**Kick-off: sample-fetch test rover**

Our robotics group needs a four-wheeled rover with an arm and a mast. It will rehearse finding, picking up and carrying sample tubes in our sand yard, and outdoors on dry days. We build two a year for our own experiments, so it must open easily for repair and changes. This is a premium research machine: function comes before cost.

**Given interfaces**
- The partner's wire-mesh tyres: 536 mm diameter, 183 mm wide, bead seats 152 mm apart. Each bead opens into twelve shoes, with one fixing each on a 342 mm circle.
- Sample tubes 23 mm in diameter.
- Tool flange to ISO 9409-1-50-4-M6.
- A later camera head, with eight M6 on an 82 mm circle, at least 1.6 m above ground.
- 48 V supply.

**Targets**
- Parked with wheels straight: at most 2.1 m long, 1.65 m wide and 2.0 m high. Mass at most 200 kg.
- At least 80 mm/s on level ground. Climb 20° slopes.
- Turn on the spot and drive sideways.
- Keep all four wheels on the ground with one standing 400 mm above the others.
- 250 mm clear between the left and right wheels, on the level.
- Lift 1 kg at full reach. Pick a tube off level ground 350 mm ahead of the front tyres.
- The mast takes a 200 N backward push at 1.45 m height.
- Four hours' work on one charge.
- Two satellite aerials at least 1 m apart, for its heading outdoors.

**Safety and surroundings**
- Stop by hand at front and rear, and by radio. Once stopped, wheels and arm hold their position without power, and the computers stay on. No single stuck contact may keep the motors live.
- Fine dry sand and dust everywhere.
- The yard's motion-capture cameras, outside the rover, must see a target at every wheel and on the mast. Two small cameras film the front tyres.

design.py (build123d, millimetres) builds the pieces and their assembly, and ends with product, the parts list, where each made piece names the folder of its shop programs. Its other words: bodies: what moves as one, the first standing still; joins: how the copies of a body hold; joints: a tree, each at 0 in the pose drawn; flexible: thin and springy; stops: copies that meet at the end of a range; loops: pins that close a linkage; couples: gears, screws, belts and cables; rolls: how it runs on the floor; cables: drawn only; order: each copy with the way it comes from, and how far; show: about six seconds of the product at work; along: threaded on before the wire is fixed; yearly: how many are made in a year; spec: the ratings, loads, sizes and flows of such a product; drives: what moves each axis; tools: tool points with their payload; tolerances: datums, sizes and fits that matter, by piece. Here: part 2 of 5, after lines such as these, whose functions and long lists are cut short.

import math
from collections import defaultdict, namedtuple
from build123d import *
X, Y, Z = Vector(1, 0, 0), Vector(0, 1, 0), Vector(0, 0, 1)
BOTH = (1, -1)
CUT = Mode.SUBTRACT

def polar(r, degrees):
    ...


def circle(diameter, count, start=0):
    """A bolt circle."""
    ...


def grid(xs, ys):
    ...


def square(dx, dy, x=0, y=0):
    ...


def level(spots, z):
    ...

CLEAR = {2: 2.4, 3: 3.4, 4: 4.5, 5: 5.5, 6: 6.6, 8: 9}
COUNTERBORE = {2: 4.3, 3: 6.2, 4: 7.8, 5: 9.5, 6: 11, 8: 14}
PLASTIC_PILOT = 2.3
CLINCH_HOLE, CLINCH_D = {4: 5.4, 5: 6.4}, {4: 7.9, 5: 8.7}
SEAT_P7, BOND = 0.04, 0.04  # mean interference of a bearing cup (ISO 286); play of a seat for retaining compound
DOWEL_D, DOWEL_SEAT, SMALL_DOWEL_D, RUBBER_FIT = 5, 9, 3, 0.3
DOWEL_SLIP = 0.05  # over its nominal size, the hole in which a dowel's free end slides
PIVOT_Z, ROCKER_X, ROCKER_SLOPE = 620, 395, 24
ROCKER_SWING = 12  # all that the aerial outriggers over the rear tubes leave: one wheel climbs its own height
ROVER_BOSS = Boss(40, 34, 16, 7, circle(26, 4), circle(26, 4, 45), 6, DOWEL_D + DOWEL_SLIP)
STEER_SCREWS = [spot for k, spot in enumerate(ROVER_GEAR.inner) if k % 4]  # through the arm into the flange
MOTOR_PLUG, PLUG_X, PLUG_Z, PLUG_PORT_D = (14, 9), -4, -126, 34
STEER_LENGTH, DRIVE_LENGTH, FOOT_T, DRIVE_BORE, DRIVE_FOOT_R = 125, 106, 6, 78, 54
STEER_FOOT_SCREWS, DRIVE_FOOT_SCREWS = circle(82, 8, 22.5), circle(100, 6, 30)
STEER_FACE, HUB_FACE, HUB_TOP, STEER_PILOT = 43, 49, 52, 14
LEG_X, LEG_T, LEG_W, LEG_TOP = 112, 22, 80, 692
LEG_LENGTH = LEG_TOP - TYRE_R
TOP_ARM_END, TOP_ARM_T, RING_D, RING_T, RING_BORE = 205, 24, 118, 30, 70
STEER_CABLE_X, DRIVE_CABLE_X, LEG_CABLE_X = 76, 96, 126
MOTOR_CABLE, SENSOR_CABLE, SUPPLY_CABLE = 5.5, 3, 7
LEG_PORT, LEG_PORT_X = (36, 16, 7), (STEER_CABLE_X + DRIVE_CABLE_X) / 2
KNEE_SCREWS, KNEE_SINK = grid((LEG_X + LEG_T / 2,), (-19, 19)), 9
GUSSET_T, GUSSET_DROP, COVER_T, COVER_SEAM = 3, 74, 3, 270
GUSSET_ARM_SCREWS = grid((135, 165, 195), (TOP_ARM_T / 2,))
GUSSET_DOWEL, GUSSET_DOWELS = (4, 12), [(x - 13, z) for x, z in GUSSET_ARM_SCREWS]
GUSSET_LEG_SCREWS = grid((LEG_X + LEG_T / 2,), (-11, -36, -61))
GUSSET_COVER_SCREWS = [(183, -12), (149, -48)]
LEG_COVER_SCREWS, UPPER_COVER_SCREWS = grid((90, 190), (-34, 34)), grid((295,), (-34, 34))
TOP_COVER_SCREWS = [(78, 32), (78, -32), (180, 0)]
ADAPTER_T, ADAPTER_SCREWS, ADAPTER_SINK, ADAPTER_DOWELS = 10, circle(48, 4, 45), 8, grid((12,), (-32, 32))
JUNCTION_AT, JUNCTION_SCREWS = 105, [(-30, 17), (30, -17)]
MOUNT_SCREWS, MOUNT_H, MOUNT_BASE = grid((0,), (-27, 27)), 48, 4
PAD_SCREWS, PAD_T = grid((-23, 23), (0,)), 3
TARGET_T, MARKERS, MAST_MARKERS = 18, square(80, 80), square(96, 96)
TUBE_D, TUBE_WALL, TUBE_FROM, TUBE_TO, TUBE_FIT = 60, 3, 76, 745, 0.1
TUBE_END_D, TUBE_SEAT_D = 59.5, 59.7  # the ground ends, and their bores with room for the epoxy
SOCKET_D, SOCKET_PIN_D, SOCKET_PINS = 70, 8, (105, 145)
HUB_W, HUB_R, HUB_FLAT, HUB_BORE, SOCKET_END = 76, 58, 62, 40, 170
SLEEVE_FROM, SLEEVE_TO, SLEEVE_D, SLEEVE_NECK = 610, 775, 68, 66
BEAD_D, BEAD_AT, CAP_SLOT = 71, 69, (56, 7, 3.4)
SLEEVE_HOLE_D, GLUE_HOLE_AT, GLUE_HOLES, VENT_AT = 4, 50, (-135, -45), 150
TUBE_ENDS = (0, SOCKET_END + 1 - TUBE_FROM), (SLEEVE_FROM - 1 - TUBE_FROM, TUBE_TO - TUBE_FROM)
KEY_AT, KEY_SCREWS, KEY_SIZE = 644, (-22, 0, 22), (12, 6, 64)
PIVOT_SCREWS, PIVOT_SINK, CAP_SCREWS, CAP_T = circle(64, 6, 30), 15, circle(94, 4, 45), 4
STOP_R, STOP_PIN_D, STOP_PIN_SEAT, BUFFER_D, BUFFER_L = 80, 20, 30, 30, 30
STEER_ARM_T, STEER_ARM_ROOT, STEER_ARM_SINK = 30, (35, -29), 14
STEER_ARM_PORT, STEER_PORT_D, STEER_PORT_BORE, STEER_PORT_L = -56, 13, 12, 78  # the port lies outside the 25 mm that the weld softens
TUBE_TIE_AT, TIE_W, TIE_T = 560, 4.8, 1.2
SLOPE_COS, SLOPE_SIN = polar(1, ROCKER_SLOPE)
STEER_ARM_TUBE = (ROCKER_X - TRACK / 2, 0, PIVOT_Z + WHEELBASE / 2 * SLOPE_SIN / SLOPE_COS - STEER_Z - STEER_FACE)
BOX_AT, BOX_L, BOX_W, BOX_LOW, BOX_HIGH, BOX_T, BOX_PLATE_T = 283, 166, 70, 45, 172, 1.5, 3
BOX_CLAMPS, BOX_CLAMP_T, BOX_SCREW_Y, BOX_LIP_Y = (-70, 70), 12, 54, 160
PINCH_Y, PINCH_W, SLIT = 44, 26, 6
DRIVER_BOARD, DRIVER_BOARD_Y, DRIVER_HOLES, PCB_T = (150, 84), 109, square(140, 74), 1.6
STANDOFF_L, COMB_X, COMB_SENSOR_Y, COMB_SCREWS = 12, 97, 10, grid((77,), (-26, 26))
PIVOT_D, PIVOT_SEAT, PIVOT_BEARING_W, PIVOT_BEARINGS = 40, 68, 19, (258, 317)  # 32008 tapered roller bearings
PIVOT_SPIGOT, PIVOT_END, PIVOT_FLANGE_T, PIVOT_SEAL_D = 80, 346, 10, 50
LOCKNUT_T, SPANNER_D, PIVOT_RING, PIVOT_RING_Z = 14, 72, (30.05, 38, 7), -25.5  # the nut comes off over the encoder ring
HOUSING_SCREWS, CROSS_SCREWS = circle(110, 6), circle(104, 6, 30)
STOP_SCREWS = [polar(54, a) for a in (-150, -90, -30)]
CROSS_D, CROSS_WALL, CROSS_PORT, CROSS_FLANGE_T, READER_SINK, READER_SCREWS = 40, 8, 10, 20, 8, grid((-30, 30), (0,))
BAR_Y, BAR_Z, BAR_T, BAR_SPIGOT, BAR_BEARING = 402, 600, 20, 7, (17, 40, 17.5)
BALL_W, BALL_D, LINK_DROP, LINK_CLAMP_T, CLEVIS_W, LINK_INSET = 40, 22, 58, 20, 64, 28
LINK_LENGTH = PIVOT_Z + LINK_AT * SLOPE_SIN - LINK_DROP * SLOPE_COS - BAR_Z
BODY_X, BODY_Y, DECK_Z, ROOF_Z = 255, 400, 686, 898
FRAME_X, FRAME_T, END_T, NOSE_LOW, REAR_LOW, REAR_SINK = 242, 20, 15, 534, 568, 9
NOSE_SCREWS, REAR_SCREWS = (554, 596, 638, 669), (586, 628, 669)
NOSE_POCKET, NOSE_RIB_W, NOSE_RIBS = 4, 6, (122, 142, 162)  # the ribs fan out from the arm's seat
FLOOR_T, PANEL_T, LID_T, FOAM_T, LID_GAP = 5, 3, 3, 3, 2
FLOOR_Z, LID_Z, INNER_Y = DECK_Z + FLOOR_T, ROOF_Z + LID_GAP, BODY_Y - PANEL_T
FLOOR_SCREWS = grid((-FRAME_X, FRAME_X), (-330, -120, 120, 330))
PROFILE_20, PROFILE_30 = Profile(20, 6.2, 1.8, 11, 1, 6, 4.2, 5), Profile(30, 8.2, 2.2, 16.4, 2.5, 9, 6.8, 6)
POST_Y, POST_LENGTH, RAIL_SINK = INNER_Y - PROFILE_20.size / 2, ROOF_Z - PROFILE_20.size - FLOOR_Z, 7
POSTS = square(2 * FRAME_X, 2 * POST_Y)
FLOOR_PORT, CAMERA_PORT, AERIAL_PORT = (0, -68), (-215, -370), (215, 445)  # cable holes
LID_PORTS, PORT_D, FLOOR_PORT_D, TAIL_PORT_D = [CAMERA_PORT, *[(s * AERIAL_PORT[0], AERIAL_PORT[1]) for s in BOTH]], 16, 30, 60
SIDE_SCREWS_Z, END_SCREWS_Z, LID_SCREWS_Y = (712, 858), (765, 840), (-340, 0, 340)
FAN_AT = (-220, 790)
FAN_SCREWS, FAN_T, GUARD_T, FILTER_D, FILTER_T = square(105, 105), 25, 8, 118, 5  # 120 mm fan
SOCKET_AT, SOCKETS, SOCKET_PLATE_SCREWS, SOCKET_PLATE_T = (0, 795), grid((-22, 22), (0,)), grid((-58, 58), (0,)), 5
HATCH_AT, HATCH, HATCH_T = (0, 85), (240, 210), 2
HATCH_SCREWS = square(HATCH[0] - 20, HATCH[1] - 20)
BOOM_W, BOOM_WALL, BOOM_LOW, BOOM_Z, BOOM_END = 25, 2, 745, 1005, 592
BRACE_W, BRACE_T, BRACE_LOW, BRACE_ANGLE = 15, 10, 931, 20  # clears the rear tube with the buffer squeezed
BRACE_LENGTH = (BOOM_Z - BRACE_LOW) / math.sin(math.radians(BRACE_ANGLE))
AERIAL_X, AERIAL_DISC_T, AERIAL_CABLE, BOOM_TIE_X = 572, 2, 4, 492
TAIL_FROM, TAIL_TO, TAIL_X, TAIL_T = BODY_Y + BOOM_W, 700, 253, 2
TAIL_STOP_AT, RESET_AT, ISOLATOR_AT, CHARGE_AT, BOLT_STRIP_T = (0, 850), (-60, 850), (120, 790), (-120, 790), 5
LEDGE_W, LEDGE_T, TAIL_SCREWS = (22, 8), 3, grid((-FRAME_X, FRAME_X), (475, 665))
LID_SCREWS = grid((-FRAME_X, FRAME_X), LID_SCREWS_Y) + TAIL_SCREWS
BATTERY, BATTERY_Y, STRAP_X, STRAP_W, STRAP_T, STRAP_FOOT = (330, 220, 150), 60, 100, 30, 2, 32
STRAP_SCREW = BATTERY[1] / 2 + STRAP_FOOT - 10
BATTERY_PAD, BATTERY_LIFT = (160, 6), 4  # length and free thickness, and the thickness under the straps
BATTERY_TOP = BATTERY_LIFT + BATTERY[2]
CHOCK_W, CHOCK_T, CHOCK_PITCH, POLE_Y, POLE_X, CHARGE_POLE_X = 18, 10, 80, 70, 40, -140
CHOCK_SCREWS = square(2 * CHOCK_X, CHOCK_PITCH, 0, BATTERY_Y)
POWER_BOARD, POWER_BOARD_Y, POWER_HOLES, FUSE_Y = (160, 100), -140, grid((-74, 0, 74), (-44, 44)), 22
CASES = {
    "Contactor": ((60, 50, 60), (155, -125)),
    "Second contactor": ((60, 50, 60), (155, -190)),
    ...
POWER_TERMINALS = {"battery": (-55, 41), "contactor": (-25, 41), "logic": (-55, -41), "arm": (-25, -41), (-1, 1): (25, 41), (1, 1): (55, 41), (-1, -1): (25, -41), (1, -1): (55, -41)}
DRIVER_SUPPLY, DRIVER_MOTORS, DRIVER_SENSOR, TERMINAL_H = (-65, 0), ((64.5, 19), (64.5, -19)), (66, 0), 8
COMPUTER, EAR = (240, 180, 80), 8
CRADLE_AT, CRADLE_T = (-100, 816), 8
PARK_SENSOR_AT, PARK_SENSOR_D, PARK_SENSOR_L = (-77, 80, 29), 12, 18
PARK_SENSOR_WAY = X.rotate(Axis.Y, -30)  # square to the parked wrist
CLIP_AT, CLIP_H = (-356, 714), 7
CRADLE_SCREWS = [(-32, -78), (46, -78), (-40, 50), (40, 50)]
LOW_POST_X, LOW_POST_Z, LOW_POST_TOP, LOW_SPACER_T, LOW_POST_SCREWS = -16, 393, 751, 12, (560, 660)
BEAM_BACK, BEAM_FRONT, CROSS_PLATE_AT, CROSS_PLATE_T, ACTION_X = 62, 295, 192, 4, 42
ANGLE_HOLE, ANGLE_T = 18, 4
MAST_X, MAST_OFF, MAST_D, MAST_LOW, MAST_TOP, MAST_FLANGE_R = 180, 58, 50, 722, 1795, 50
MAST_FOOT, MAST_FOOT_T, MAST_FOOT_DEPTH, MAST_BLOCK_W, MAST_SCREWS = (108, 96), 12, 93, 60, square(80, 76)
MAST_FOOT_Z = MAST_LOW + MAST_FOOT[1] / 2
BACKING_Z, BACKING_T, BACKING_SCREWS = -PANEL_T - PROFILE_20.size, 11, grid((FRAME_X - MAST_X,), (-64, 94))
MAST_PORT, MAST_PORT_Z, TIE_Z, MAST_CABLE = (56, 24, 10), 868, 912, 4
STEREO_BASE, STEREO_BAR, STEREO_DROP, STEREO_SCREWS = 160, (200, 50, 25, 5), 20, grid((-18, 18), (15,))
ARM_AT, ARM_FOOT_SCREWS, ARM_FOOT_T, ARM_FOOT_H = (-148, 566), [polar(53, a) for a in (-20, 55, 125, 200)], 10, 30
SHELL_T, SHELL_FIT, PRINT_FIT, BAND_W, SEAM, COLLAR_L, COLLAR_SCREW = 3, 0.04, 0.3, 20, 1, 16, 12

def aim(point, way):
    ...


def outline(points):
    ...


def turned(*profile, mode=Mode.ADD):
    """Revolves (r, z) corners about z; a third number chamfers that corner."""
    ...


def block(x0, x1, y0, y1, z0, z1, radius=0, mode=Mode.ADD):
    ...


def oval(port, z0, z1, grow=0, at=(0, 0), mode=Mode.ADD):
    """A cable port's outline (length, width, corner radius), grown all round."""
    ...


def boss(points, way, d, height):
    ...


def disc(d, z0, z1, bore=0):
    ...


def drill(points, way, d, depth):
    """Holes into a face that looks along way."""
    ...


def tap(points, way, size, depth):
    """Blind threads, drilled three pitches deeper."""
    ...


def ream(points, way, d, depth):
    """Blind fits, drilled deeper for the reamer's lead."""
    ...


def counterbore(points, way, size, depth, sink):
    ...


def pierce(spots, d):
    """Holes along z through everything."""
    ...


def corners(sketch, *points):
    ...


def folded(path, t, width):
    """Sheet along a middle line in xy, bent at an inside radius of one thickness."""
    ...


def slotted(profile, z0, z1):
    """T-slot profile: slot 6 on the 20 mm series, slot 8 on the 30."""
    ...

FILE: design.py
def make_upright():
    """x runs up from the axle, z outboard."""
    with BuildPart() as p:
        with BuildSketch():
            Circle(LEG_W / 2)
            Rectangle(LEG_LENGTH, LEG_W, align=(Align.MIN, Align.CENTER))
        extrude(amount=LEG_T)
        for x0, x1 in ((150, 235), (243, 335)):
            block(x0, x1, -28, 28, 5, LEG_T, 9, CUT)
        block(-9, LEG_LENGTH + 10, -9, 9, 5, LEG_T, 8.9, CUT)  # cable way
        pierce([(JUNCTION_AT, 0)], 14)
        pierce([(0, 0)], PLUG_PORT_D)  # the wheel motor is plugged in here, under the cover
        counterbore(level(ADAPTER_SCREWS, LEG_T), Z, 6, LEG_T, ADAPTER_SINK)
        ream(level(ADAPTER_DOWELS, 0), -Z, DOWEL_D, DOWEL_SEAT)
        tap([(LEG_LENGTH, y, x - LEG_X) for x, y in KNEE_SCREWS], X, 8, 18)
        tap(level(MOUNT_SCREWS, LEG_T), Z, 4, 11)
        tap(level(LEG_COVER_SCREWS + UPPER_COVER_SCREWS, LEG_T), Z, 3, 7)
        tap([(JUNCTION_AT + x, -y, 0) for x, y in JUNCTION_SCREWS], -Z, 4, 11)
        for s in BOTH:
            tap([(LEG_LENGTH + z, s * LEG_W / 2, x - LEG_X) for x, z in GUSSET_LEG_SCREWS], Y * s, 5, 11)
    return p.part


def make_drive_adapter():
    with BuildPart() as p:
        turned((19, 0), (DRIVE_FOOT_R, 0, 1), (DRIVE_FOOT_R, ADAPTER_T, 0.5), (DRIVE_BORE / 2 - 0.03, ADAPTER_T), (DRIVE_BORE / 2 - 0.03, ADAPTER_T + 2, 0.5), (19, ADAPTER_T + 2, 0.5))
        pierce(ADAPTER_SCREWS, 6)
        ream(level(ADAPTER_DOWELS, 0), -Z, DOWEL_D + DOWEL_SLIP, 7.5)
        pierce(DRIVE_FOOT_SCREWS, 4)
    return p.part


def make_gusset():
    out = TOP_ARM_END + COVER_T
    with BuildPart() as p:
        with BuildSketch() as plan:
            Polygon((LEG_X, -GUSSET_DROP), (LEG_X + LEG_T + COVER_T, -GUSSET_DROP), (out, -2), (out, TOP_ARM_T), (LEG_X, TOP_ARM_T), align=None)
            fillet(plan.vertices(), 3)
        extrude(amount=GUSSET_T)
        pierce(GUSSET_ARM_SCREWS + GUSSET_LEG_SCREWS, CLEAR[5])
        pierce(GUSSET_COVER_SCREWS, CLEAR[3])
        pierce(GUSSET_DOWELS, GUSSET_DOWEL[0])
    return p.part


def make_corner_cover():
    face, out = LEG_X + LEG_T, TOP_ARM_END + COVER_T
    with BuildPart() as p:
        with BuildSketch():
            Polygon((face, -GUSSET_DROP), (face + COVER_T, -GUSSET_DROP), (out, -2), (out, TOP_ARM_T), (TOP_ARM_END + 0.3, TOP_ARM_T), (TOP_ARM_END + 0.3, -0.3), (face, -0.3), align=None)
        extrude(amount=LEG_W / 2, both=True)
        with BuildSketch():
            Polygon((face, 4 - GUSSET_DROP), (TOP_ARM_END - 3, 0), (face, 0), align=None)
        extrude(amount=LEG_W / 2 - 10, both=True, mode=CUT)
        for s in BOTH:
            drill(level(GUSSET_COVER_SCREWS, s * LEG_W / 2), Z * s, PLASTIC_PILOT, 10)
    return p.part


def make_leg_cover():
    with BuildPart() as p:
        with BuildSketch():
            Circle(LEG_W / 2)
            Rectangle(COVER_SEAM, LEG_W, align=(Align.MIN, Align.CENTER))
        extrude(amount=COVER_T)
        pierce(LEG_COVER_SCREWS, CLEAR[3])
        pierce(MOUNT_SCREWS, CLEAR[4])
    return p.part


def make_upper_leg_cover():
    with BuildPart() as p:
        block(COVER_SEAM + 0.6, LEG_LENGTH - GUSSET_DROP - 0.6, -LEG_W / 2, LEG_W / 2, 0, COVER_T)
        pierce(UPPER_COVER_SCREWS, CLEAR[3])
    return p.part


def make_top_cover():
    with BuildPart() as p:
        block(RING_D / 2 + 1, TOP_ARM_END + COVER_T, -LEG_W / 2, LEG_W / 2, 0, COVER_T, 2)
        oval(LEG_PORT, 0, COVER_T, at=(LEG_PORT_X, 0), mode=CUT)
        pierce(TOP_COVER_SCREWS, CLEAR[3])
    return p.part


def make_junction_box():
    with BuildPart() as p:
        block(-40, 40, -25, 25, 0, 18, 6)
        fillet(p.edges().group_by(Axis.Z)[-1], 2)
        counterbore(level(JUNCTION_SCREWS, 18), Z, 4, 18, 18 - PAD_T)
    return p.part


def make_target_mount():
    with BuildPart() as p:
        disc(74, 0, MOUNT_H, 16)
        block(-40, 40, -16, 16, MOUNT_BASE, MOUNT_H - 8, mode=CUT)
        block(-16, 16, -40, 40, MOUNT_BASE, MOUNT_H - 8, mode=CUT)
        drill([(0, 0, MOUNT_H - 8)], Z, 62, MOUNT_H - 8 - MOUNT_BASE)
        counterbore(level(MOUNT_SCREWS, MOUNT_H), Z, 4, MOUNT_H, MOUNT_H - MOUNT_BASE)
        drill(level(PAD_SCREWS, MOUNT_H), Z, PLASTIC_PILOT, 8)
    return p.part


def target(markers, waist):
    with BuildPart() as p:
        with BuildSketch() as plan:
            for spot in markers[:2]:
                SlotCenterPoint((0, 0), spot, 20)
            Rectangle(waist, waist)
            fillet([v for v in plan.vertices() if abs(max(abs(v.X), abs(v.Y)) - waist / 2) < 0.01], 30)
        extrude(amount=TARGET_T)
        fillet(p.edges().group_by(Axis.Z)[-1] + p.edges().group_by(Axis.Z)[0], 3)
        block(-15, 15, -22, 22, TARGET_T, TARGET_T + 3, 6)
        drill(level(markers, TARGET_T), Z, 3.1, 8)
        counterbore(level(PAD_SCREWS, TARGET_T), Z, 3, TARGET_T, TARGET_T - PAD_T)
    return p.part


def make_wheel_target():
    return target(MARKERS, 62)


def make_mast_target():
    return target(MAST_MARKERS, 78)


def make_marker_ball():
    with BuildPart() as p:
        with Locations((0, 0, 5)):
            Sphere(5)
        disc(5, 0, 2)
        disc(3, -6, 0)
    return p.part


# Rocker

def make_rocker_hub():
    """z along the pivot, y up."""
    with BuildPart() as p:
        with BuildSketch() as plan:
            Circle(HUB_R)
            for a in (ROCKER_SLOPE, 180 - ROCKER_SLOPE):
                with Locations(Rot(0, 0, a)):
                    Rectangle(HUB_FLAT, HUB_W, align=(Align.MIN, Align.CENTER))
            SlotCenterPoint((0, -STOP_R / 2), (0, -STOP_R), 38)
            fillet([v for v in plan.vertices() if abs(math.hypot(v.X, v.Y) - HUB_R) < 0.01], 12)
        extrude(amount=HUB_W / 2, both=True)
        pierce([(0, 0)], HUB_BORE)
        counterbore(level(PIVOT_SCREWS, HUB_W / 2), Z, 8, HUB_W, PIVOT_SINK)
        tap(level(CAP_SCREWS, HUB_W / 2), Z, 4, 10)
        ream([(0, -STOP_R, -HUB_W / 2)], -Z, STOP_PIN_D, STOP_PIN_SEAT)
        for a in (ROCKER_SLOPE, 180 - ROCKER_SLOPE):
            drill([polar(HUB_FLAT, a)], Vector(polar(1, a)), 24, 9)
    return p.part


def make_stop_pin():
    """Its head keeps the buffer on."""
    r, neck = (STOP_PIN_D - BOND) / 2, -BUFFER_L - 0.5
    with BuildPart() as p:
        turned((0, neck - 3), (r + 2.5, neck - 3, 1), (r + 2.5, neck), (r, neck), (r, STOP_PIN_SEAT, 0.5), (0, STOP_PIN_SEAT))
    return p.part


def make_pivot_cap():
    with BuildPart() as p:
        turned((0, 0), (53, 0, 0.5), (53, CAP_T, 0.5), (41, CAP_T), (41, 12, 1.5), (31, 12, 1), (31, 8), (16, 8), (16, 5), (0, 5))
        pierce(CAP_SCREWS, CLEAR[4])
    return p.part


def lead_in(bore):
    """The chamfer of a rough bore that leaves 1 mm on the finished one."""
    return 1 + (TUBE_SEAT_D - bore) / 2


def make_tube_socket(bore=TUBE_SEAT_D):
    """Bevelled at its foot for a weld as deep as its wall."""
    r, length, floor = SOCKET_D / 2, SOCKET_END - HUB_FLAT, TUBE_FROM - HUB_FLAT
    with BuildPart() as p:
        turned((6, -8), (11.9, -8, 0.5), (11.9, 0), (r, 0, 5), (r, length, 2), (bore / 2, length, lead_in(bore)), (bore / 2, floor), (6, floor))
        drill([(0, -r, z - HUB_FLAT) for z in SOCKET_PINS], -Y, SOCKET_PIN_D, SOCKET_D)
    return p.part

def make_rocker_tube():
    """The pin holes of both ends lie in one plane, which keeps the steering axis upright."""
    r, end, ((_, socket), (sleeve, length)) = TUBE_D / 2, TUBE_END_D / 2, TUBE_ENDS
    with BuildPart() as p:
        turned((r - TUBE_WALL, 0), (end, 0), (end, socket), (r, socket), (r, sleeve), (end, sleeve), (end, length), (r - TUBE_WALL, length))
        drill([(0, -r, z - TUBE_FROM) for z in SOCKET_PINS], -Y, SOCKET_PIN_D, TUBE_D)
        drill([(0, -r, KEY_AT - TUBE_FROM + z) for z in KEY_SCREWS], -Y, 5.1, 2 * TUBE_WALL)
    return p.part


def sleeve_blank(bore):
    length, seat, r, neck = SLEEVE_TO - SLEEVE_FROM, TUBE_TO - SLEEVE_FROM, SLEEVE_D / 2, SLEEVE_NECK / 2
    with BuildPart() as p:
        turned((bore / 2, 0, lead_in(bore)), (neck, 0, 0.5), (neck, BEAD_AT - 2), (BEAD_D / 2, BEAD_AT - 1), (BEAD_D / 2, BEAD_AT + 1), (r, BEAD_AT + 2), (r, length, 1.5),
               (0, length), (0, length - 6), (25, length - 6), (25, seat), (bore / 2, seat))
    return p.part


def make_end_sleeve():
    """The epoxy goes in by the holes in its neck; the one under its cap vents it."""
    length, blank = SLEEVE_TO - SLEEVE_FROM, sleeve_blank(TUBE_SEAT_D)
    with BuildPart() as p:
        add(blank)
        drill([(0, -SLEEVE_NECK / 2, KEY_AT - SLEEVE_FROM + z) for z in KEY_SCREWS], -Y, CLEAR[5], 6)
        for a in GLUE_HOLES:
            drill([(*polar(SLEEVE_NECK / 2, a), GLUE_HOLE_AT)], Vector(polar(1, a)), SLEEVE_HOLE_D, 6)
        drill([(0, -SLEEVE_D / 2, VENT_AT)], -Y, SLEEVE_HOLE_D, 12)
        oval(CAP_SLOT, length - 1, length, mode=CUT)
    return p.part


def make_sleeve_key():
    """Carries the three screws that pin the sleeve to its tube."""
    with BuildPart() as p:
        Box(*KEY_SIZE)
        drill([(0, -KEY_SIZE[1] / 2, z) for z in KEY_SCREWS], -Y, 5, KEY_SIZE[1])
    return p.part


def steering_arm_blank(stock=0):
    """Coped to the end sleeve, which rises toward +y; its face and holes are cut once it is welded on."""
    with BuildPart() as p:
        with BuildSketch(Plane.XY.offset(-stock)):
            with BuildLine():
                nose = ThreePointArc(polar(37, -95), (37, 0), polar(37, 95))
                Polyline(nose @ 1, *[(STEER_ARM_TUBE[0] + 15, y) for y in STEER_ARM_ROOT], nose @ 0)
            make_face()
        extrude(amount=STEER_ARM_T + stock)
        with Locations(aim(STEER_ARM_TUBE, (0, SLOPE_COS, SLOPE_SIN))):
            Cylinder(SLEEVE_D / 2 + 0.05, 200, mode=CUT)
        drill([(STEER_ARM_PORT, 40, STEER_ARM_T / 2)], Y, STEER_PORT_D, 80)
    return p.part


def make_steering_arm():
    blank = steering_arm_blank()
    with BuildPart() as p:
        add(blank)
        pierce([(0, 0)], STEER_PILOT)
        counterbore(level(STEER_SCREWS, STEER_ARM_T), Z, 5, STEER_ARM_T, STEER_ARM_SINK)
        ream(level(ROVER_BOSS.pins, 0), -Z, DOWEL_D, DOWEL_SEAT)
    return p.part


def make_mirrored_steering_arm():
    with BuildPart() as p:
        add(make_steering_arm())
        mirror(about=Plane.XZ, mode=Mode.REPLACE)
    return p.part


def pinch(side, t):
    """The bore, the slit and the M5 pinch screw of a tube clamp."""
    pierce([(0, 0)], TUBE_D + TUBE_FIT)
    block(-SLIT / 2, SLIT / 2, *sorted((0, side * 60)), -t, t, mode=CUT)
    drill([(PINCH_W / 2, side * PINCH_Y, 0)], X, CLEAR[5], PINCH_W / 2)
    drill([(-PINCH_W / 2, side * PINCH_Y, 0)], -X, 5, PINCH_W / 2)


def make_box_clamp():
    with BuildPart() as p:
        with BuildSketch() as plan:
            Circle(BOX_W / 2)
            Rectangle(BOX_W, BOX_SCREW_Y + 8, align=(Align.CENTER, Align.MIN))
            Rectangle(PINCH_W, PINCH_Y + 7, align=(Align.CENTER, Align.MAX))
            fillet(corners(plan, (13, -32), (-13, -32)), 4)
        extrude(amount=BOX_CLAMP_T / 2, both=True)
        pinch(-1, BOX_CLAMP_T)
        for s in BOTH:
            tap([(s * BOX_W / 2, BOX_SCREW_Y, 0)], X * s, 4, 10)
    return p.part


def make_link_clamp():
    with BuildPart() as p:
        with BuildSketch() as plan:
            Circle(37)
            Rectangle(CLEVIS_W, LINK_DROP + 12, align=(Align.CENTER, Align.MAX))
            Rectangle(PINCH_W, PINCH_Y + 7, align=(Align.CENTER, Align.MIN))
            fillet(corners(plan, (13, 34), (-13, 34), (32, -18), (-32, -18)), 4)
        extrude(amount=LINK_CLAMP_T / 2, both=True)
        block(-BALL_W / 2, BALL_W / 2, -90, -38, -LINK_CLAMP_T, LINK_CLAMP_T, 4, CUT)
        pinch(1, LINK_CLAMP_T)
        drill([(CLEVIS_W / 2, -LINK_DROP, 0)], X, 8.2, CLEVIS_W)
    return p.part


def make_driver_plate():
    with BuildPart() as p:
        block(-BOX_L / 2, BOX_L / 2, BOX_LOW, BOX_HIGH - 4, 0, BOX_PLATE_T, 2)
        pierce(grid(BOX_CLAMPS, (BOX_SCREW_Y,)), CLEAR[4])
        pierce([(0, BOX_LIP_Y)], CLINCH_HOLE[4])
        pierce([(s * x, y + DRIVER_BOARD_Y) for x, y in COMB_SCREWS for s in BOTH], CLEAR[3])
        pierce([(x, y + DRIVER_BOARD_Y) for x, y in DRIVER_HOLES], 4.2)
    return p.part


def make_cord_grip():
    """A comb at each end of a driver board: the cables snap into it behind their plugs."""
    z = STANDOFF_L + TERMINAL_H
    with BuildPart() as p:
        block(COMB_SCREWS[0][0] - 4, COMB_X + 3, -30, 30, BOX_PLATE_T, 10.5, 2)
        block(COMB_X - 3, COMB_X + 3, -26, 26, 10.5, z + 4, 2)
        for y, d in ((0, SUPPLY_CABLE), (COMB_SENSOR_Y, SENSOR_CABLE), *[(y, MOTOR_CABLE) for _, y in DRIVER_MOTORS]):
            drill([(COMB_X + 3, y, z)], X, d - RUBBER_FIT, 6)
            block(COMB_X - 4, COMB_X + 4, y - 0.35 * d, y + 0.35 * d, z, z + 4, mode=CUT)
        pierce(COMB_SCREWS, PLASTIC_PILOT)
    return p.part


def driver_cover_path():
    out, back, top = (BOX_W + BOX_T) / 2, -(BOX_W + BOX_T) / 2 - BOX_PLATE_T, BOX_HIGH - BOX_T / 2
    return [(out, BOX_LOW), (out, top - 24), (out - 24, top), (back, top), (back, BOX_LIP_Y - 8)]


def make_driver_cover():
    with BuildPart() as p:
        folded(driver_cover_path(), BOX_T, BOX_L)
        drill([(BOX_W / 2 + BOX_T, BOX_SCREW_Y, z) for z in BOX_CLAMPS], X, CLEAR[4], BOX_T)
        drill([(-BOX_W / 2 - BOX_PLATE_T, BOX_LIP_Y, 0)], X, CLEAR[4], BOX_T)
    return p.part


def board(size, holes, pegs, peg_d):
    with BuildPart() as p:
        block(-size[0] / 2, size[0] / 2, -size[1] / 2, size[1] / 2, 0, PCB_T)
        pierce(holes, 3.2)
        pierce(pegs, peg_d)
    return p.part


def make_driver_board():
    return board(DRIVER_BOARD, DRIVER_HOLES, [(x + 5.8, y + s * 5.35) for x, y in DRIVER_MOTORS for s in BOTH], 3)  # Micro-Fit 3.0 pegs


def make_power_board():
    return board(POWER_BOARD, POWER_HOLES, [(POWER_TERMINALS["battery"][0], FUSE_Y)], 2.4)  # the main fuse holder's peg


# Pivot and differential

def make_pivot_housing():
    """z outboard from the side frame's face."""
    face = FRAME_X + FRAME_T / 2
    end, seat, spigot = PIVOT_END - face, (PIVOT_SEAT - SEAT_P7) / 2, PIVOT_SPIGOT / 2 - 0.03
    inner, outer = PIVOT_BEARINGS[0] + PIVOT_BEARING_W - face, PIVOT_BEARINGS[1] - face
    with BuildPart() as p:
        turned((seat, 5, 0.5), (SPANNER_D / 2, 5), (SPANNER_D / 2, -8, 0.5), (spigot, -8, 0.5), (spigot, 0), (63, 0, 0.5), (63, PIVOT_FLANGE_T), (44, PIVOT_FLANGE_T), (44, end - PIVOT_FLANGE_T),
               (62, end - PIVOT_FLANGE_T), (62, end, 0.5), (seat, end, 0.5), (seat, outer), (30, outer), (30, inner), (seat, inner))
        drill(level(HOUSING_SCREWS, end), Z, CLEAR[6], end)  # the outer flange lets the key through
        drill(level(STOP_SCREWS, end), Z, CLEAR[6], PIVOT_FLANGE_T)
    return p.part


def make_pivot_shaft():
    """z outboard from the rocker hub's inner face; M40 x 1.5 for the locknut."""
    face, r = ROCKER_X - HUB_W / 2, PIVOT_D / 2
    shoulder, nut = PIVOT_BEARINGS[1] + PIVOT_BEARING_W - face, PIVOT_BEARINGS[0] - face
    tip, start = nut + PIVOT_RING_Z, nut - LOCKNUT_T - 2
    with BuildPart() as p:
        turned((10, tip), (15, tip, 0.5), (15, tip + PIVOT_RING[2]), (18, tip + PIVOT_RING[2]), (18, start), (r, start, 1), (r, nut + 1), (r - 1.2, nut + 1), (r - 1.2, nut + 5), (r, nut + 5),
               (r, shoulder), (PIVOT_SEAL_D / 2, shoulder, 0.6), (PIVOT_SEAL_D / 2, -10), (42, -10, 0.5), (42, 0, 0.5), (HUB_BORE / 2 - 0.02, 0), (HUB_BORE / 2 - 0.02, 4, 0.5), (10, 4))
        pierce(PIVOT_SCREWS, 8)
    return p.part


def make_locknut():
    """Turned by a socket spanner and locked by three screws in its face, all along the axis."""
    with BuildPart() as p:
        turned((PIVOT_D / 2, -LOCKNUT_T), (29, -LOCKNUT_T), (29, -2.5), (24.5, 0), (PIVOT_D / 2, 0))
        with PolarLocations(29, 4):
            Box(5, 6, 3 * LOCKNUT_T, mode=CUT)
        drill(level(circle(48, 3, 45), -LOCKNUT_T), -Z, 2.5, 2)
    return p.part


def make_ring(bore, outside, width):
    with BuildPart() as p:
        disc(outside, 0, width, bore)
    return p.part


def make_pivot_encoder():
    with BuildPart() as p:
        disc(70, 0, PAD_T, 10)
        block(-10, 10, 12, 22, PAD_T, READER_SINK - 0.2)
        pierce(READER_SCREWS, CLEAR[3])
    return p.part


def stop_plate(hole):
    """Two horns, which the rocker's buffer meets at the ends of its swing."""
    with BuildPart() as p:
        with BuildSketch() as plan:
            Polygon((-60, -16), (-60, -70), (-48, -94), (48, -94), (60, -70), (60, -16), align=None)
            Circle(45, mode=CUT)
            SlotArc(Edge.make_circle(STOP_R, start_angle=270 - ROCKER_SWING, end_angle=270 + ROCKER_SWING), BUFFER_D + 0.4, mode=CUT)
            with Locations((0, -STOP_R - 16)):
                Rectangle(54, 32, mode=CUT)
        extrude(amount=PIVOT_FLANGE_T)
        pierce(STOP_SCREWS, hole)
    return p.part


def make_stop_plate():
    return stop_plate(CLEAR[6])


def make_outer_stop_plate():
    return stop_plate(6)


def make_cross_tube():
    with BuildPart() as p:
        half = FRAME_X - FRAME_T / 2 - READER_SINK - 1
        disc(CROSS_D, -half, half, CROSS_D - 2 * CROSS_WALL)
        drill([(-CROSS_D / 2, 0, 0)], -X, CROSS_PORT, CROSS_D / 2)  # the pivot encoders' cables leave here
    return p.part


def make_cross_flange():
    """The read head lies under its face, so the cross tube drops out between the frames and lays both locknuts open."""
    bore, floor = CROSS_D / 2 + 0.1, CROSS_FLANGE_T - READER_SINK
    with BuildPart() as p:
        turned((bore, 0, 0.5), (62, 0, 0.5), (62, CROSS_FLANGE_T, 1), (PIVOT_SPIGOT / 2, CROSS_FLANGE_T, 0.5), (PIVOT_SPIGOT / 2, floor), (bore, floor))
        pierce(CROSS_SCREWS, CLEAR[6])
        tap(level(READER_SCREWS, floor), Z, 3, 7)
    return p.part


def make_differential_bar():
    """z toward the nose."""
    taper = math.degrees(math.asin((32 - 15) / ROCKER_X))
    depth = lambda x: 27 - x * math.tan(math.radians(taper))
    with BuildPart() as p:
        with BuildSketch():
            with BuildLine():
                eye = CenterArc((ROCKER_X, 0), 15, taper - 90, 180 - 2 * taper)
                Line(eye @ 1, polar(32, 90 - taper))
                Line(eye @ 0, polar(32, taper - 90))
                mirror(about=Plane.YZ)
                for a in (90, 270):
                    CenterArc((0, 0), 32, a - taper, 2 * taper)
            make_face()
        extrude(amount=BAR_T, dir=Z)
        with BuildSketch(Plane.XY.offset(6)) as pockets:
            for a, b in ((38, 140), (146, 250), (256, 368)):
                Polygon((a, -depth(a)), (b, -depth(b)), (b, depth(b)), (a, depth(a)), align=None)
            fillet(pockets.vertices(), 9)
            mirror(about=Plane.YZ)
        extrude(amount=BAR_T, dir=Z, mode=CUT)
        drill([(0, 0, 0)], -Z, BAR_BEARING[1] + BOND, BAR_BEARING[2])
        pierce([(0, 0)], 34)
        pierce(grid((-ROCKER_X, ROCKER_X), (0,)), 8.2)
    return p.part


def make_bar_pin():
    collar, r = BAR_Y + BAR_T - BAR_BEARING[2] - BODY_Y, BAR_BEARING[0] / 2
    with BuildPart() as p:
        turned((4.25, -BAR_SPIGOT), (7.98, -BAR_SPIGOT, 0.5), (7.98, 0), (12, 0), (12, collar), (r, collar), (r, collar + BAR_BEARING[2] - 0.3, 0.5), (4.25, collar + BAR_BEARING[2] - 0.3))
    return p.part


def make_link_rod():
    length = LINK_LENGTH - 2 * LINK_INSET
    with BuildPart() as p:
        turned((0, 0), (9, 0, 1), (9, length, 1), (0, length))
        tap([(0, 0, 0)], -Z, 10, 24)
        tap([(0, 0, length)], Z, 10, 24)
    return p.part


def make_rod_end():
    """The shank points to -z, the bolt lies along x."""
    with BuildPart() as p:
        boss([(-5, 0, 0)], X, 30, 10)
        disc(9.6, -20, -10)
        disc(10, -48, -20)
        Sphere(BALL_D / 2 + 0.04, rotation=(0, 90, 0), mode=CUT)
    return p.part


def make_rod_end_ball():
    with BuildPart() as p:
        Sphere(BALL_D / 2, rotation=(0, 90, 0))
        boss([(-BALL_W / 2, 0, 0)], X, 11, BALL_W)
        for s in BOTH:
            boss([(s * BALL_W / 2, 0, 0)], X * -s, 16, 5)
        drill([(BALL_W / 2, 0, 0)], X, 8.05, BALL_W)
    return p.part


# Body. Upright plates are drawn with y as the height above the ground and z toward the nose, the tail or the left.

def make_side_frame():
    """x toward the tail, y up from the pivot."""
    end, top, nose, rear = BODY_Y - END_T, DECK_Z - PIVOT_Z, NOSE_LOW - PIVOT_Z, REAR_LOW - PIVOT_Z
    with BuildPart() as p:
        with BuildSketch() as plan:
            under = [(28 - end, nose), (28 - end, -10), (-300, 44), (-150, 44), (-48, -68), (48, -68), (92, -16), (end - 28, -16), (end - 28, rear)]
            Polygon((-end, top), (-end, nose), *under, (end, rear), (end, top), align=None)
            fillet(corners(plan, *under[1:-1]), 12)
        extrude(amount=FRAME_T)
        with BuildSketch() as windows:
            Polygon((80, 0), (250, 0), (150, 44), (80, 44), align=None)
            Polygon((290, 0), (end - 28, 0), (end - 28, 44), (190, 44), align=None)
            fillet(windows.vertices(), 9)
        extrude(amount=FRAME_T, mode=CUT)
        pierce([(0, 0)], PIVOT_SPIGOT)
        pierce(HOUSING_SCREWS + CROSS_SCREWS, 6)
        tap([(-end, z - PIVOT_Z, FRAME_T / 2) for z in NOSE_SCREWS], -X, 8, 18)
        tap([(end, z - PIVOT_Z, FRAME_T / 2) for z in REAR_SCREWS], X, 8, 18)
        tap([(y, top, FRAME_T / 2) for x, y in FLOOR_SCREWS if x > 0], Y, 5, 13)
    return p.part


def make_nose_plate():
    with BuildPart() as p:
        block(-BODY_X, BODY_X, NOSE_LOW, DECK_Z, -END_T, 0)
        for x0, x1, y0 in ((-160, -40, 634), (8, 226, NOSE_LOW + NOSE_RIB_W)):
            block(x0, x1, y0, DECK_Z - NOSE_RIB_W, -NOSE_POCKET, 0, 9, CUT)
        with BuildSketch() as fan:
            Polygon((-230, ARM_AT[1]), (-166, ARM_AT[1]), (-166, DECK_Z - NOSE_RIB_W), (-230, DECK_Z - NOSE_RIB_W), align=None)
            with Locations(ARM_AT):
                Circle(64, mode=CUT)
                for a in NOSE_RIBS:
                    Rectangle(2 * BODY_X, NOSE_RIB_W, rotation=a, mode=CUT)
            fillet(fan.vertices(), 4)
        extrude(amount=-NOSE_POCKET, mode=CUT)
        pierce(grid((-FRAME_X, FRAME_X), NOSE_SCREWS), CLEAR[8])
        pierce([(ARM_AT[0] + x, ARM_AT[1] + y) for x, y in ARM_FOOT_SCREWS], CLEAR[6])
        pierce([ARM_AT], 24)
        pierce(grid((LOW_POST_X,), LOW_POST_SCREWS), CLEAR[6])
    return p.part


def make_rear_plate():
    with BuildPart() as p:
        block(-BODY_X, BODY_X, REAR_LOW, DECK_Z, -END_T, 0)
        for x0, x1 in ((-215, -40), (40, 215)):
            block(x0, x1, REAR_LOW + 14, DECK_Z - 14, -10, 0, 9, CUT)
        counterbore(level(grid((-FRAME_X, FRAME_X), REAR_SCREWS), 0), Z, 8, END_T, REAR_SINK)
        drill([(0, BAR_Z, 0)], Z, 16, BAR_SPIGOT + 0.5)
        pierce([(0, BAR_Z)], CLEAR[8])
    return p.part


def ears(size, x=0, y=0):
    return grid((x - size[0] / 2 - EAR, x + size[0] / 2 + EAR), (y,))


def make_floor():
    with BuildPart() as p:
        block(PANEL_T - BODY_X, BODY_X - PANEL_T, -INNER_Y, INNER_Y, 0, FLOOR_T)
        pierce(FLOOR_SCREWS, CLEAR[5])
        with Locations(*[aim(point, -Z) for point in level(POSTS, 0)]):
            CounterSinkHole(CLEAR[5] / 2, 5.6, counter_sink_angle=90)
        pierce(square(2 * STRAP_X, 2 * STRAP_SCREW, 0, BATTERY_Y) + CHOCK_SCREWS, 5)
        pierce([spot for size, at in CASES.values() for spot in ears(size, *at)], 4)
        pierce([(x, y + POWER_BOARD_Y) for x, y in POWER_HOLES], 4.2)
        pierce([FLOOR_PORT], FLOOR_PORT_D)
    return p.part


def make_corner_post():
    with BuildPart() as p:
        slotted(PROFILE_20, 0, POST_LENGTH)
        drill([(0, 0, 0)], -Z, 5, 15)
        drill([(0, 0, POST_LENGTH)], Z, 5, 15)
        drill([(0, PROFILE_20.size / 2, z - FLOOR_Z) for z in END_SCREWS_Z], Y, CLEAR[5], PROFILE_20.size)
    return p.part


def make_roof_rail():
    with BuildPart() as p:
        slotted(PROFILE_20, -INNER_Y, INNER_Y)
        counterbore([(0, PROFILE_20.size / 2, s * POST_Y) for s in BOTH], Y, 5, PROFILE_20.size, RAIL_SINK)
    return p.part


def make_slot_nut(profile):
    """z = 0 is the profile's face; the slot runs along y. The sprung ball presses on the slot's floor, so the nut stays where it is put."""
    wing, nose, low, ball = profile.cavity / 2 - 0.5, profile.slot / 2 - 0.1, 1 - profile.depth, profile.screw + 0.5
    half = [(nose, -0.3), (nose, -profile.lip), (wing, -profile.lip), (wing, -profile.lip - profile.wall), (nose - 0.1, low)]
    with BuildPart() as p:
        extrude(Plane.XZ.offset(profile.size / 4) * outline(half + [(-x, z) for x, z in half[::-1]]), profile.size / 4 + ball + 2.5, dir=Y)
        with Locations((0, ball, 1.5 - profile.depth)):
            Sphere(1.5)
        pierce([(0, 0)], profile.screw)
    return p.part


def make_side_panel():
    with BuildPart() as p:
        block(-INNER_Y, INNER_Y, DECK_Z, ROOF_Z, 0, PANEL_T, 2)
        pierce(grid((-POST_Y, POST_Y), SIDE_SCREWS_Z), CLEAR[5])
        pierce([FAN_AT], 114)
        pierce([(FAN_AT[0] + x, FAN_AT[1] + y) for x, y in FAN_SCREWS], CLEAR[4])
        block(-45, 45, SOCKET_AT[1] - 20, SOCKET_AT[1] + 20, 0, PANEL_T, 6, CUT)
        pierce([(x, SOCKET_AT[1] + y) for x, y in SOCKET_PLATE_SCREWS], CLINCH_HOLE[4])
    return p.part


def end_panel():
    block(-BODY_X, BODY_X, DECK_Z, LID_Z, -PANEL_T, 0, 2)
    pierce(grid((-FRAME_X, FRAME_X), END_SCREWS_Z), CLEAR[5])


def make_front_panel():
    with BuildPart() as p:
        end_panel()
        pierce([(CRADLE_AT[0] + x, CRADLE_AT[1] + y) for x, y in CRADLE_SCREWS], CLINCH_HOLE[5])
        pierce([(MAST_X + x, MAST_FOOT_Z + y) for x, y in MAST_SCREWS], CLEAR[8])
        oval(MAST_PORT, -PANEL_T, 0, at=(MAST_X, MAST_PORT_Z), mode=CUT)  # cable port behind the mast
    return p.part


def make_rear_panel():
    with BuildPart() as p:
        end_panel()
        pierce([(0, SOCKET_AT[1])], TAIL_PORT_D)
    return p.part


def make_socket_plate():
    with BuildPart() as p:
        block(-68, 68, -35, 35, 0, SOCKET_PLATE_T, 4)
        pierce(SOCKETS, 12)
        pierce(SOCKET_PLATE_SCREWS, CLEAR[4])
    return p.part


def make_panel_connector():
    with BuildPart() as p:
        turned((0, -14), (5, -14), (5, -8), (6, -8), (6, 0), (9, 0), (9, 4), (7, 4), (7, 8), (8.5, 8), (8.5, 18), (5, 26), (0, 26))
    return p.part


def make_fan():
    with BuildPart() as p:
        block(-60, 60, -60, 60, -FAN_T, 0, 6)
        pierce([(0, 0)], 114)
        disc(44, -24, -1)
        with Locations(*[Rot(0, 0, k * 360 / 7) * Pos(39, 0, -12) * Rot(35, 0, 0) for k in range(7)]):
            Box(38, 24, 1.5)
        pierce(FAN_SCREWS, 4)
    return p.part


def make_fan_guard():
    with BuildPart() as p:
        block(-62, 62, -62, 62, 0, GUARD_T, 8)
        pierce([(0, 0)], 112)
        drill([(0, 0, 0)], -Z, FILTER_D, FILTER_T)
        for d in (28, 50, 72, 94):
            disc(d, GUARD_T - 3, GUARD_T, d - 6)
        with Locations(*[Pos(0, 0, GUARD_T - 1.5) * Rot(0, 0, a) for a in (45, 135)]):
            Box(116, 4, 3)
        pierce(FAN_SCREWS, CLEAR[4])
    return p.part


def make_lid_seal():
    """A dust strip on each roof rail, drawn free: the lid squeezes it by a third, down to its spacers."""
    with BuildPart() as p:
        block(FRAME_X - BODY_X, BODY_X - FRAME_X, -INNER_Y, INNER_Y, 0, FOAM_T)
        pierce(grid((0,), LID_SCREWS_Y), 10)
    return p.part


def make_lid():
    with BuildPart() as p:
        block(-BODY_X, BODY_X, 1 - BODY_Y, TAIL_TO, 0, LID_T, 4)
        for s in BOTH:
            block(*sorted((s * (FRAME_X - 15), s * 270)), BODY_Y - 2, TAIL_FROM + 2, 0, LID_T, 2, CUT)
        block(20 - HATCH[0] / 2, HATCH[0] / 2 - 20, HATCH_AT[1] + 20 - HATCH[1] / 2, HATCH_AT[1] + HATCH[1] / 2 - 20, 0, LID_T, 8, CUT)
        pierce(LID_SCREWS, CLEAR[5])
        pierce(LID_PORTS, PORT_D)
        pierce([(x, y + HATCH_AT[1]) for x, y in HATCH_SCREWS], CLINCH_HOLE[4])
    return p.part


def make_grommet(d, t, bore=None):
    """Its bead catches behind the sheet."""
    r = (d + RUBBER_FIT) / 2
    inside = bore / 2 if bore else r - 2.5
    with BuildPart() as p:
        turned((inside, -t - 2), (r + 0.6, -t - 2, 0.8), (r + 0.6, -t), (r, -t), (r, 0), (r + 2, 0), (r + 2, 2, 0.8), (inside, 2, 0.8))
    return p.part


def oval_grommet(port, t):
    for z0, z1, grow in ((-t - 2, -t, 0.7), (-t, 0, RUBBER_FIT / 2), (0, 2, 2)):
        oval(port, z0, z1, grow)


def make_mast_grommet():
    with BuildPart() as p:
        oval_grommet(MAST_PORT, PANEL_T)
        oval(MAST_PORT, -10, 10, -2, mode=CUT)
    return p.part


def make_leg_grommet():
    with BuildPart() as p:
        oval_grommet(LEG_PORT, COVER_T)
        pierce([(x - LEG_PORT_X, 0) for x in (STEER_CABLE_X, DRIVE_CABLE_X)], MOTOR_CABLE)
    return p.part


def make_steering_arm_grommet():
    with BuildPart() as p:
        disc(STEER_PORT_D + RUBBER_FIT, 0, STEER_PORT_L, STEER_PORT_BORE)
        for z in (0, STEER_PORT_L - 2):
            disc(STEER_PORT_D + 1.4, z, z + 2, STEER_PORT_BORE)
    return p.part


def make_sleeve_grommet(d, length):
    return make_ring(d - 2, d + RUBBER_FIT, length)


def make_hatch():
    with BuildPart() as p:
        block(-HATCH[0] / 2, HATCH[0] / 2, -HATCH[1] / 2, HATCH[1] / 2, 0, HATCH_T, 4)
        pierce(HATCH_SCREWS, CLEAR[4])
    return p.part

def tail_path():
    front, back, low, top = TAIL_FROM + TAIL_T / 2, TAIL_TO - TAIL_T / 2, FLOOR_Z - TAIL_T / 2, LID_Z
    return [(front, top), (front, low), (back, low), (back, top)]


def make_tail_tray():
    with BuildPart() as p:
        folded(tail_path(), TAIL_T, 2 * TAIL_X)
        drill([(TAIL_FROM, y, z) for y, z in grid(END_SCREWS_Z, (-FRAME_X, FRAME_X))], -X, CLEAR[5], TAIL_T)
        drill([(TAIL_FROM, SOCKET_AT[1], 0)], -X, TAIL_PORT_D, TAIL_T)
        drill([(TAIL_TO, y, z) for z, y in (TAIL_STOP_AT, RESET_AT, ISOLATOR_AT, CHARGE_AT)], X, 22.3, TAIL_T)  # IEC 60947-5-1 panel holes
        drill([((TAIL_FROM + TAIL_TO) / 2, FLOOR_Z, z) for z, _ in ears(COMPUTER)], Y, CLEAR[4], TAIL_T)
    return p.part


def make_tail_side():
    with BuildPart() as p:
        block(TAIL_FROM, TAIL_TO, FLOOR_Z - TAIL_T, LID_Z, 0, TAIL_T, 2 * TAIL_T)
    return p.part


def tail_rim(t, hole):
    x, front, back = TAIL_X, TAIL_FROM + TAIL_T, TAIL_TO - TAIL_T
    with BuildPart() as p:
        block(-x, x, front, back, 0, t, 2)
        block(LEDGE_W[0] - x, x - LEDGE_W[0], front + LEDGE_W[1], back - LEDGE_W[1], 0, t, 4, CUT)
        pierce(TAIL_SCREWS, hole)
    return p.part


def make_tail_ledge():
    return tail_rim(LEDGE_T, CLINCH_HOLE[5])


def make_tail_seal():
    return tail_rim(FOAM_T, 10)


def make_bolt_strip():
    with BuildPart() as p:
        block(-9, 9, END_SCREWS_Z[0] - 14, END_SCREWS_Z[1] + 14, 0, BOLT_STRIP_T, 3)
        pierce(grid((0,), END_SCREWS_Z), CLEAR[5])
    return p.part


def make_outrigger_post():
    with BuildPart() as p:
        block(-BOOM_W / 2, BOOM_W / 2, -BOOM_W / 2, BOOM_W / 2, 0, BOOM_Z - BOOM_LOW)
        drill([(0, BOOM_W / 2, z - BOOM_LOW) for z in END_SCREWS_Z], Y, CLEAR[5], BOOM_W)
    return p.part


def make_outrigger_boom():
    root = FRAME_X - BOOM_W / 2
    with BuildPart() as p:
        with BuildSketch():
            Rectangle(BOOM_W, BOOM_W)
            Rectangle(BOOM_W - 2 * BOOM_WALL, BOOM_W - 2 * BOOM_WALL, mode=CUT)
        extrude(amount=BOOM_END - root)
        drill([(0, BOOM_W / 2, AERIAL_X - root)], Y, CLEAR[5], BOOM_WALL)
        drill([(0, -BOOM_W / 2, AERIAL_X - root)], -Y, COUNTERBORE[5], BOOM_WALL)
    return p.part


def make_outrigger_brace():
    half, slope = BRACE_W / 2, math.tan(math.radians(BRACE_ANGLE))
    with BuildPart() as p:
        with BuildSketch():
            Polygon((-half * slope, -half), (BRACE_LENGTH + half / slope, -half), (BRACE_LENGTH - half / slope, half), (half * slope, half), align=None)
        extrude(amount=BRACE_T / 2, both=True)
    return p.part


def make_aerial_disc():
    with BuildPart() as p:
        disc(96, 0, AERIAL_DISC_T, CLEAR[5])
    return p.part


def make_aerial():
    with BuildPart() as p:
        turned((0, 0), (19, 0), (19, 50, 3), (0, 50))
        drill([(0, 0, 0)], -Z, 5, 10)
    return p.part


# Supply and electronics

def make_battery():
    with BuildPart() as p:
        block(-BATTERY[0] / 2, BATTERY[0] / 2, -BATTERY[1] / 2, BATTERY[1] / 2, 0, BATTERY[2], 8)
        fillet(p.edges().group_by(Axis.Z)[-1], 4)
        boss([(x, POLE_Y, BATTERY[2]) for x in (POLE_X, -POLE_X, CHARGE_POLE_X)], Z, 18, 12)  # shrouded poles and charge inlet
    return p.part


def make_battery_chock():
    with BuildPart() as p:
        block(-CHOCK_W / 2, CHOCK_W / 2, -CHOCK_PITCH / 2 - 12, CHOCK_PITCH / 2 + 12, 0, CHOCK_T, 3)
        pierce([(0, s * CHOCK_PITCH / 2) for s in BOTH], CLEAR[5])
    return p.part


def make_battery_pad():
    """Self-adhesive closed-cell foam, drawn free: the strap above it squeezes it by a third, and so holds the battery tight."""
    length, t = BATTERY_PAD
    with BuildPart() as p:
        block(-STRAP_W / 2, STRAP_W / 2, -length / 2, length / 2, 0, t)
    return p.part


def strap_path():
    side, low, top = (BATTERY[1] + STRAP_T) / 2 + 0.5, STRAP_T / 2, BATTERY_TOP + STRAP_T / 2
    half = [(BATTERY[1] / 2 + STRAP_FOOT, low), (side, low), (side, top)]
    return half + [(-x, y) for x, y in half[::-1]]


def make_battery_strap():
    with BuildPart() as p:
        folded(strap_path(), STRAP_T, STRAP_W)
        drill([(s * STRAP_SCREW, STRAP_T, 0) for s in BOTH], Y, CLEAR[5], STRAP_T)
    return p.part


def make_case(size):
    """A bought unit in a ribbed case, with two fixing ears and a socket on top."""
    x, y, height = size[0] / 2, size[1] / 2, size[2]
    with BuildPart() as p:
        block(-x - 2 * EAR, x + 2 * EAR, -y, y, 0, PAD_T, 3)
        block(-x, x, -y, y, PAD_T, height - 6, 3)
        with Locations((0, 0, height - 6)):
            with GridLocations(12, 1, int(size[0] / 12) - 1, 1):
                Box(2, size[1] - 8, 6)
        block(-14, 14, -7, 7, height - 6, height)
        pierce(ears(size), CLEAR[4])
    return p.part


def make_stop_button():
    with BuildPart() as p:
        turned((0, -30), (10, -30), (10, -12), (11, -12), (11, 0), (15, 0), (15, 8), (11, 8), (11, 14), (19, 14), (19, 28, 5), (0, 28))
    return p.part


def make_reset_button():
    with BuildPart() as p:
        turned((0, -30), (10, -30), (10, -12), (11, -12), (11, 0), (14.5, 0), (14.5, 10, 1), (11, 10), (11, 9), (0, 9))
    return p.part


def make_isolator():
    with BuildPart() as p:
        turned((0, -30), (10, -30), (10, -12), (11, -12), (11, 0), (24, 0), (24, 10, 2), (0, 10))
        block(-22, 22, -5, 5, 10, 26, 3)
    return p.part


def make_charge_socket():
    with BuildPart() as p:
        turned((0, -30), (10, -30), (10, -12), (11, -12), (11, 0), (15, 0), (15, 3), (13, 3), (13, 14, 1.5), (0, 14))
    return p.part


# Nose

def make_cradle():
    """The wrist parks in its pocket."""
    with BuildPart() as p:
        block(-100, 104, -92, 100, 0, CRADLE_T, 6)
        with BuildSketch(Plane.XY.offset(CRADLE_T)):
            with Locations((2, 60)):
                RectangleRounded(188, 246, 14)
        with BuildSketch(Plane.XY.offset(48)):
            with Locations((2, 66)):
                RectangleRounded(160, 234, 44)
        loft()
        block(-74, 76, -45, 200, CRADLE_T, 60, 38, CUT)
        block(-110, 110, 100, 200, 0, 60, mode=CUT)
        block(-20, 120, 72, 200, 0, 60, 8, CUT)
        with BuildSketch():
            with Locations(*[(x + math.copysign(20, x), y) for x, y in CRADLE_SCREWS[:2]]):
                SlotCenterToCenter(44, CLEAR[5])
        extrude(amount=CRADLE_T, mode=CUT)
        pierce(CRADLE_SCREWS[2:], CLEAR[5])
        drill([Vector(PARK_SENSOR_AT) + PARK_SENSOR_WAY * 8], PARK_SENSOR_WAY, PARK_SENSOR_D + PRINT_FIT, PARK_SENSOR_L + 10)
    return p.part


def make_cable_clip():
    with BuildPart() as p:
        block(-10, 10, -10, 10, 0, 2, 2)
        block(-5, 5, -4, 4, 2, CLIP_H + 4, 1)
        drill([(0, 4, CLIP_H)], Y, 5, 8)
    return p.part


def make_post_spacer():
    with BuildPart() as p:
        block(-15, 15, LOW_POST_SCREWS[0] - 15, LOW_POST_SCREWS[1] + 15, 0, LOW_SPACER_T)
        pierce(grid((0,), LOW_POST_SCREWS), CLEAR[6])
    return p.part


def make_camera_post():
    with BuildPart() as p:
        slotted(PROFILE_30, 0, LOW_POST_TOP - LOW_POST_Z)
        drill([(0, 0, 0)], -Z, 8, 24)
    return p.part


def make_camera_beam():
    with BuildPart() as p:
        slotted(PROFILE_30, -BEAM_BACK, BEAM_FRONT)
        counterbore([(0, -PROFILE_30.size / 2, 0)], -Y, 8, PROFILE_30.size, PROFILE_30.depth + 1)
    return p.part


def make_corner_angle():
    with BuildPart() as p:
        extrude(Plane.YZ * outline([(0, 0), (29, 0), (29, ANGLE_T), (ANGLE_T, 29), (0, 29)]), 14, both=True)
        block(-11, 11, ANGLE_T, 30, ANGLE_T, 30, mode=CUT)
        pierce([(0, ANGLE_HOLE)], CLEAR[6])
        drill([(0, ANGLE_T, ANGLE_HOLE)], Y, CLEAR[6], ANGLE_T)
    return p.part


def make_camera_plate():
    with BuildPart() as p:
        block(-ACTION_X - 22, ACTION_X + 22, -30, 30, 0, CROSS_PLATE_T, 4)
        pierce(grid((-ACTION_X, ACTION_X), (0,)), CLEAR[5])
        pierce(grid((0,), (-ANGLE_HOLE, ANGLE_HOLE)), CLEAR[6])
    return p.part


def make_action_camera():
    """Hangs from its finger mount and looks along +x."""
    with BuildPart() as p:
        block(-17, 17, -36, 36, -92, -37)
        fillet(p.edges(), 6)
        extrude(Plane.YZ.offset(17) * outline([(2, -87), (31, -87), (31, -58), (2, -58)]), 8, dir=X)
        block(-18, 18, -20, 20, -8, 0, 4)
        block(-8, 8, -9, 9, -37, -8, 2)
        boss([(0, -32, -24)], Y, 14, 46)
        drill([(0, 0, 0)], Z, 5, 10)
    return p.part


# Mast

def make_mast_foot():
    """y along the mast, z away from the front panel."""
    with BuildPart() as p:
        with BuildSketch(Plane.XZ):
            Rectangle(MAST_FOOT[0], MAST_FOOT_T, align=(Align.CENTER, Align.MIN))
            Rectangle(MAST_BLOCK_W, MAST_FOOT_DEPTH, align=(Align.CENTER, Align.MIN))
        extrude(amount=MAST_FOOT[1] / 2, both=True)
        drill([(0, MAST_FOOT[1] / 2, MAST_OFF)], Y, MAST_D + TUBE_FIT, MAST_FOOT[1])
        pierce(MAST_SCREWS, CLEAR[8])
        tap([(x, y - STEREO_DROP, MAST_FOOT_DEPTH) for x, y in STEREO_SCREWS], Z, 5, 9)
    return p.part


def make_mast_backing():
    """Reaches behind the corner post, which takes the mast's moment off the front panel."""
    (x, low), (_, high) = BACKING_SCREWS
    with BuildPart() as p:
        with BuildSketch(Plane.XY.offset(BACKING_Z - BACKING_T)) as plan:
            Polygon((-53, low - 10), (x + 9, low - 10), (x + 9, high + 10), (x - 14, high + 10), (5, 53), (-53, 53), align=None)
            fillet(plan.vertices(), 9)
        extrude(amount=BACKING_T)
        for rib, _ in MAST_SCREWS[::2]:
            block(rib - 10, rib + 10, -48, 48, BACKING_Z, -PANEL_T, 5)
        tap(level(MAST_SCREWS, -PANEL_T), Z, 8, 18)
        pierce(BACKING_SCREWS, CLEAR[5])
    return p.part


def make_mast():
    return make_ring(MAST_D - 4, MAST_D, MAST_TOP - MAST_LOW)


def make_cable_tie(d, lead, spread):
    """Round a tube, and the leads that lie within spread degrees of +y."""
    clear = spread + math.degrees(math.acos(d / (d + 2 * lead)))
    with BuildPart() as p:
        for grow, mode in ((TIE_T, Mode.ADD), (0, CUT)):
            with BuildSketch():
                with BuildLine():
                    front, back = CenterArc((0, 0), d / 2 + grow, 90 + clear, 360 - 2 * clear), CenterArc((0, 0), d / 2 + lead + grow, 90 - spread, 2 * spread)
                    Line(front @ 1, back @ 0)
                    Line(back @ 1, front @ 0)
                make_face()
            extrude(amount=TIE_W / 2, both=True, mode=mode)
    return p.part


def make_boom_tie():
    half = BOOM_W / 2
    with BuildPart() as p:
        with BuildSketch():
            inside = Polygon((-half, -half), (half, -half), (half, half), (1, half + AERIAL_CABLE), (-1, half + AERIAL_CABLE), (-half, half), align=None)
            offset(amount=TIE_T)
            add(inside, mode=CUT)
        extrude(amount=TIE_W / 2, both=True)
    return p.part


def make_mast_plug():
    with BuildPart() as p:
        turned((0, -12), (27, -12, 1.5), (27, 0), (MAST_D / 2 - 2.1, 0), (MAST_D / 2 - 2.1, 14, 1), (19, 14), (19, -8), (0, -8))
    return p.part


def make_mast_flange():
    """A spare seat for a camera head, squared off toward the back."""
    with BuildPart() as p:
        with BuildSketch() as plan:
            Circle(MAST_FLANGE_R)
            Rectangle(MAST_FLANGE_R, MAST_FLANGE_R, align=(Align.MAX, Align.MIN))
            fillet(corners(plan, (-MAST_FLANGE_R, MAST_FLANGE_R)), 12)
        extrude(amount=8)
        disc(60, -26, 0, MAST_D + TUBE_FIT)
        pierce([(0, 0)], 30)
        pierce(circle(82, 8), CLEAR[6])
    return p.part
